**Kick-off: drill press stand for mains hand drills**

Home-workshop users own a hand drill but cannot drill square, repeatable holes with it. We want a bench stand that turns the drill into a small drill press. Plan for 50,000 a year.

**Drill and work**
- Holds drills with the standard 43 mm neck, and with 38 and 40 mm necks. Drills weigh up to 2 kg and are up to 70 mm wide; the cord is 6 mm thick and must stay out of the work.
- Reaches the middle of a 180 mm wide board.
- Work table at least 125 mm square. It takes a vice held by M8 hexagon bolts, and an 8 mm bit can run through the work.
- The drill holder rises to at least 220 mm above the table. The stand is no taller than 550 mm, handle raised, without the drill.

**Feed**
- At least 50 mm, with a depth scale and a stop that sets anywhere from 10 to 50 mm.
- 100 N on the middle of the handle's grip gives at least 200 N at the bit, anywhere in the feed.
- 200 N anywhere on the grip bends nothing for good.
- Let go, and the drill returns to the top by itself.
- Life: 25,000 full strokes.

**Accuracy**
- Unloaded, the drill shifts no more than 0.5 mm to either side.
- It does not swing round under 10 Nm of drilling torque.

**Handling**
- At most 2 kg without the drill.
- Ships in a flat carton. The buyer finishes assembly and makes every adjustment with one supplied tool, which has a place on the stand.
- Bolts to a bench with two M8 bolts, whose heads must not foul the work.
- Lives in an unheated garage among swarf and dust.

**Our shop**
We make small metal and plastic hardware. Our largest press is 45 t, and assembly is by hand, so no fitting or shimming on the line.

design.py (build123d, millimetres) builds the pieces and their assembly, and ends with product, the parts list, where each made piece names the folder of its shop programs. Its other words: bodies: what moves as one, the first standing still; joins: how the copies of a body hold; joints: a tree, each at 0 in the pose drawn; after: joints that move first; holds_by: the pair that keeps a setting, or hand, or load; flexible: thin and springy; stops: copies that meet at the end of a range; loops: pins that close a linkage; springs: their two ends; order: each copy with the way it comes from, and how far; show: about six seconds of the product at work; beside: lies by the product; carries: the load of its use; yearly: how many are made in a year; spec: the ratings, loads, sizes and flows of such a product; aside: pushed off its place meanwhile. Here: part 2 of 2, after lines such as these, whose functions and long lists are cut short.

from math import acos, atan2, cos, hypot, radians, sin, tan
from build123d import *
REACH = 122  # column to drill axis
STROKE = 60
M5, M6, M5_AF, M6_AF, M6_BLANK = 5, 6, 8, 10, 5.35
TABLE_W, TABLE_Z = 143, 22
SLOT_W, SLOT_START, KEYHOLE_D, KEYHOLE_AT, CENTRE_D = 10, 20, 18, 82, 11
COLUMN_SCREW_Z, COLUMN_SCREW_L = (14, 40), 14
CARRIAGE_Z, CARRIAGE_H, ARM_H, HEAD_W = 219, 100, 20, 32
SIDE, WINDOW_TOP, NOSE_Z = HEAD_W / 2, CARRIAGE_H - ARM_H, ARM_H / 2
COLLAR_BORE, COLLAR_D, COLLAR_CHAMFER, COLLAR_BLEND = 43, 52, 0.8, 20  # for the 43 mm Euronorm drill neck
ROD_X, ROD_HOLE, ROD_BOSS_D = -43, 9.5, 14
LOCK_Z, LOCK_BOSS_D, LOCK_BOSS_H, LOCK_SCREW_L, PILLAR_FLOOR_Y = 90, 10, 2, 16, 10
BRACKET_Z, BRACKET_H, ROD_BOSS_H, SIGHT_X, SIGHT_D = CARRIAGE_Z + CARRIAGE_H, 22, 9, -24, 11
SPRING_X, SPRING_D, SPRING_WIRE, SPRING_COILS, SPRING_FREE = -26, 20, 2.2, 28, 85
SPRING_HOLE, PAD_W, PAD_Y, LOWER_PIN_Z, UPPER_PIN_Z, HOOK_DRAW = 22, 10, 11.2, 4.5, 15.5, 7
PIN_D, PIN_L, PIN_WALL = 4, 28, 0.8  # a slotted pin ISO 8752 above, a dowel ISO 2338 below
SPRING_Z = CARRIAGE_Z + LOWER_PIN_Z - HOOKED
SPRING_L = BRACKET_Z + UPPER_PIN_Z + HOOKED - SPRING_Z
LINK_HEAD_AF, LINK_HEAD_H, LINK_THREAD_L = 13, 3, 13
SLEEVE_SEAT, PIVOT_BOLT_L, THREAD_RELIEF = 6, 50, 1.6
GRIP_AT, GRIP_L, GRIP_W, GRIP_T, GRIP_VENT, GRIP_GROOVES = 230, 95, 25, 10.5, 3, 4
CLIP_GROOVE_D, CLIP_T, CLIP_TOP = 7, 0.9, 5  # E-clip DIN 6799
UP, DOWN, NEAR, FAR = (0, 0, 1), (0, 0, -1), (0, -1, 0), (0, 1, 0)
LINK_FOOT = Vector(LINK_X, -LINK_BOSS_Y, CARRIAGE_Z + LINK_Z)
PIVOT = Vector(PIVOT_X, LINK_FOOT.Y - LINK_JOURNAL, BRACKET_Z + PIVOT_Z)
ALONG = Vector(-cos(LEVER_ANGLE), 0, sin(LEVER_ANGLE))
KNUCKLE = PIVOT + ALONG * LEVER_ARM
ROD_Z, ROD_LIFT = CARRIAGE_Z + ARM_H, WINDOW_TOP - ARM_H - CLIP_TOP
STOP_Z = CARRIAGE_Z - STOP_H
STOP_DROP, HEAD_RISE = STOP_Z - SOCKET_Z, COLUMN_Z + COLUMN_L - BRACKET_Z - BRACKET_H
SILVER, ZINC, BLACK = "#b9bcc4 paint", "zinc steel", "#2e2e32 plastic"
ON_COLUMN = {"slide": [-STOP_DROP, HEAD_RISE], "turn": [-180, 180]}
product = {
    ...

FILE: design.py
    "pieces": {
        "Base": {"folder": "base", "material": "aluminium A380", "finish": SILVER},
        "Carriage": {"folder": "carriage", "material": "aluminium A380", "finish": SILVER},
        "Bracket": {"folder": "bracket", "material": "aluminium A380", "finish": SILVER},
        "Column": {"folder": "column", "material": "mild steel S235", "finish": "chrome"},
        "Lever": {"folder": "lever", "material": "structural steel S500MC", "finish": ZINC},
        "Link": {"folder": "link", "material": "mild steel S235", "finish": ZINC},
        "Link bolt": {"folder": "link_bolt", "material": "bolt steel 23MnB4", "finish": ZINC,
                      "threads": [{"male": True, "d": M6, "pitch": 1, "from": [0, 0, -1], "to": [0, 0, -LINK_THREAD_L]}]},
        "Pivot sleeve": {"folder": "pivot_sleeve", "material": "cold-heading steel C10C", "finish": ZINC},
        "Depth rod": {"folder": "depth_rod", "material": "cold-heading steel C10C", "finish": ZINC},
        "Spring": {"folder": "spring", "material": "spring steel", "finish": ZINC, "flexible": True},
        "Near cover": {"folder": "near_cover", "material": "ABS", "finish": BLACK},
        "Far cover": {"folder": "far_cover", "material": "ABS", "finish": BLACK},
        "Pointer": {"folder": "pointer", "material": "ABS", "finish": BLACK},
        "Stop ring": {"folder": "stop_ring", "material": "PA6-GF30", "finish": BLACK},
        "Cap": {"folder": "cap", "material": "PP", "finish": BLACK, "flexible": True},
        "Grip": {"folder": "grip", "material": "TPE", "finish": BLACK},
        "Reducer 40": {"folder": "reducer_40", "material": "PP", "finish": BLACK},
        "Reducer 38": {"folder": "reducer_38", "material": "PP", "finish": BLACK},
        "Column screw": {"bought": f"ISO4762 M5x{COLUMN_SCREW_L}", "finish": ZINC},
        "Stop screw": {"bought": "ISO4762 M5x25", "finish": ZINC},
        "Collar screw": {"bought": "ISO4762 M5x20", "finish": ZINC},
        "Rod lock screw": {"bought": f"ISO4762 M5x{LOCK_SCREW_L}", "finish": ZINC},
        "Tapping screw": {"bought": "TAPPING 2.9x9.5"},
        "M5 nut": {"bought": "ISO4032 M5"},
        "Lock nut": {"bought": "ISO7040 M6"},
        "Pivot bolt": {"bought": f"low-head socket cap screw DIN 7984, M6 x {PIVOT_BOLT_L}, 8.8", "material": "bolt steel 23MnB4", "finish": ZINC, "grams": 12,
                       "threads": [{"male": True, "d": M6, "pitch": 1, "from": [0, 0, 18 - PIVOT_BOLT_L], "to": [0, 0, -PIVOT_BOLT_L]}]},
        "Hook pin": {"bought": f"ISO2338 {PIN_D}x{PIN_L}"},
        "Spring pin": {"bought": f"slotted spring pin ISO 8752, {PIN_D} x {PIN_L}", "material": "spring steel", "finish": "blackened steel", "grams": 1.7},
        "E-clip": {"bought": f"DIN6799 {CLIP_GROOVE_D}"},
        "Hex key": {"bought": "hex key ISO 2936, 4 mm", "material": "alloy steel 42CrMo4", "finish": ZINC, "grams": 10},
    },
    "bodies": {
        "frame": ["Base-1", "Column-1"],
        "stop": ["Stop ring-1", "Stop screw-1", "M5 nut-1"],
        "head": ["Bracket-1", "Pivot bolt-1", "Pivot sleeve-1", "Lock nut-2", "Pointer-1", "Tapping screw-3", "Spring pin-1"],
        "carriage": ["Carriage-1", "Collar screw-1", "M5 nut-2", "Near cover-1", "Far cover-1", "Tapping screw-1", "Tapping screw-2",
                     "Spring-1", "Hook pin-1", "Rod lock screw-1", "Link bolt-2"],
        "rod": ["Depth rod-1", "E-clip-1"],
        "lever": ["Lever-1", "Grip-1", "Link bolt-1", "Lock nut-1"],
        "link": ["Link-1"],
    },
    "joins": [["Cap-1", "Column-1", "clamp"], ["Grip-1", "Lever-1", "press"],
              ["Spring pin-1", "Bracket-1", "press"], ["Far cover-1", "Near cover-1", "snap"],
              ["Link bolt-2", "Carriage-1", "glue"]],  # thread locker on a screwed joint
    "joints": [
        {"name": "stop ring", "type": "turn-slide", "on": "frame", "moves": "stop", "at": [0, 0, STOP_Z], "axis": [0, 0, 1],
         "range": ON_COLUMN, "after": {"height.slide": HEAD_RISE}, "holds_by": ["Stop ring-1", "Column-1"]},
        {"name": "height", "type": "turn-slide", "on": "frame", "moves": "head", "at": [0, 0, BRACKET_Z], "axis": [0, 0, 1],
         "range": ON_COLUMN, "after": {"stop ring.slide": -STOP_DROP}, "holds_by": ["Bracket-1", "Column-1"]},
        {"name": "feed", "type": "slide", "on": "head", "moves": "carriage", "at": [0, 0, CARRIAGE_Z], "axis": [0, 0, 1],
         "range": [-STROKE, 0], "after": {"stop ring.slide": -STOP_DROP, "depth": ROD_LIFT}},
        {"name": "depth", "type": "slide", "on": "carriage", "moves": "rod", "at": [ROD_X, 0, CARRIAGE_Z + LOCK_Z], "axis": [0, 0, 1],
         "range": [0, ROD_LIFT], "holds_by": ["Rod lock screw-1", "Depth rod-1"]},
        # The loop ties both hinges to the feed: the lever swings 49 degrees over the stroke
        {"name": "lever", "type": "hinge", "on": "head", "moves": "lever", "at": PIVOT, "axis": [0, -1, 0]},
        {"name": "knuckle", "type": "hinge", "on": "lever", "moves": "link", "at": KNUCKLE, "axis": [0, -1, 0]},
    ],
    "loops": [{"between": ["link", "carriage"], "at": LINK_FOOT, "axis": [0, -1, 0]}],
    "stops": [
        {"joint": "feed", "at": 0, "between": ["Carriage-1", "Bracket-1"]},
        {"joint": "feed", "at": -STROKE, "between": ["Depth rod-1", "Bracket-1"]},
        {"joint": "depth", "at": 0, "between": ["Depth rod-1", "Carriage-1"]},
        {"joint": "depth", "at": ROD_LIFT, "between": ["E-clip-1", "Carriage-1"]},
        {"joint": "stop ring.slide", "at": HEAD_RISE, "between": ["Stop ring-1", "Carriage-1"]},
        {"joint": "stop ring.slide", "at": -STOP_DROP, "between": ["Stop ring-1", "Base-1"]},
        {"joint": "height.slide", "at": -STOP_DROP, "between": ["Carriage-1", "Stop ring-1"]},
        {"joint": "height.slide", "at": HEAD_RISE, "between": ["Bracket-1", "Cap-1"]},  # a soft stop that can be forced
    ],
    "springs": [{"copy": "Spring-1", "from": ["carriage", [SPRING_X, 0, SPRING_Z]], "to": ["head", [SPRING_X, 0, SPRING_Z + SPRING_L]]}],
    "order": [
        {"put": ["Base-1"]},
        {"group": "upright", "steps": [
            {"put": ["Column-1"]},
            {"group": "carriage", "steps": [
                {"put": ["Carriage-1"]},
                {"put": ["M5 nut-2"], "from": [0, 1, 0], "travel": 25},
                {"put": ["Collar screw-1"], "from": [0, -1, 0], "travel": 45}]},
            {"put": ["@carriage"], "from": [0, 0, 1], "travel": 180},
            {"group": "bracket", "steps": [  # the spring is pinned while it is slack
                {"put": ["Bracket-1"]},
                {"put": ["Spring-1"], "from": [0, 0, -1], "travel": 25},
                {"put": ["Spring pin-1"], "from": [0, 1, 0], "travel": 35}]},
            {"put": ["@bracket"], "from": [0, 0, 1], "travel": 180},
            # The lower hook is drawn out below the carriage, takes its pin and pulls it up into the notch
            {"put": ["Hook pin-1"], "path": [[0, 0, -HOOK_DRAW], [0, 35, 0]], "aside": {"Spring-1": [0, 0, -HOOK_DRAW]}},
            {"put": ["Depth rod-1"], "from": [0, 0, 1], "travel": 120},
            {"put": ["E-clip-1"], "path": [[-10.2, 0, 0], [0, -30, 0]]},  # its open side faces the spring
            {"put": ["Rod lock screw-1"], "from": [0, 1, 0], "travel": 25},
            {"put": ["Near cover-1"], "from": [0, -1, 0], "travel": 30},
            {"put": ["Far cover-1"], "from": [0, 1, 0], "travel": 40},
            {"put": ["Tapping screw-1", "Tapping screw-2", "Pointer-1"], "from": [0, 1, 0], "travel": 40},
            {"put": ["Tapping screw-3"], "from": [0, 1, 0], "travel": 15},
            {"group": "lever", "steps": [
                {"put": ["Lever-1"]},
                {"put": ["Grip-1"], "from": ALONG, "travel": GRIP_L},
                {"put": ["Link-1"], "from": [0, 1, 0], "travel": 10},
                {"put": ["Link bolt-1"], "from": [0, 1, 0], "travel": 25},
                {"put": ["Lock nut-1"], "from": [0, -1, 0], "travel": 15},
                {"put": ["Pivot sleeve-1"], "from": [0, -1, 0], "travel": 20}]},
            {"put": ["@lever"], "from": [0, -1, 0], "travel": 30},
            {"put": ["Lock nut-2"], "from": [0, 1, 0], "travel": 20},
            {"put": ["Pivot bolt-1", "Link bolt-2"], "from": [0, -1, 0], "travel": 60},
            {"put": ["Stop ring-1"], "from": [0, 0, -1], "travel": 220},
            {"put": ["M5 nut-1"], "from": [0, 1, 0], "travel": 15},
            {"put": ["Stop screw-1"], "from": [0, -1, 0], "travel": 35},
            {"put": ["Cap-1"], "from": [0, 0, 1], "travel": 20}]},
        {"put": ["@upright"], "from": [0, 0, 1], "travel": 60},
        {"put": ["Column screw-1", "Column screw-2"], "from": [1, 0, 0], "travel": 20},
        {"put": ["Reducer 40-1", "Reducer 38-1", "Hex key-1"], "from": [0, 0, 1], "travel": 30},
    ],
    "show": [
        {"move": {"stop ring.slide": -STOP_DROP, "depth": ROD_LIFT}, "seconds": 1.2},
        {"move": {"height.slide": -60}, "seconds": 0.8},
        {"move": {"feed": -STROKE}, "seconds": 1.3},
        {"move": {"feed": 0}, "seconds": 0.8},
        {"move": {"feed": -STROKE}, "seconds": 1.2},
        {"move": {"feed": 0}, "seconds": 0.8},
    ],
    "carries": [{"on": ["Carriage-1"], "newtons": 20}],  # a 2 kg drill, which hangs in the collar

    "spec": {
        "work": [{"drive": "lever", "by": "arm", "out": "feed", "travel": STROKE, "newtons": 250}],
        "loads": [{"joint": "lever", "newtons": 100},
                  {"on": "Base-1", "newtons": 400, "way": DOWN, "at": [-REACH + CENTRE_D, 0, TABLE_Z]},
                  {"on": "Carriage-1", "newtons": 400, "way": UP, "at": [-REACH + COLLAR_BORE / 2, 0, CARRIAGE_Z + NOSE_Z]}],
        "grams": 1550,
    },
    "beside": ["Reducer 40-1", "Reducer 38-1", "Hex key-1"],
}
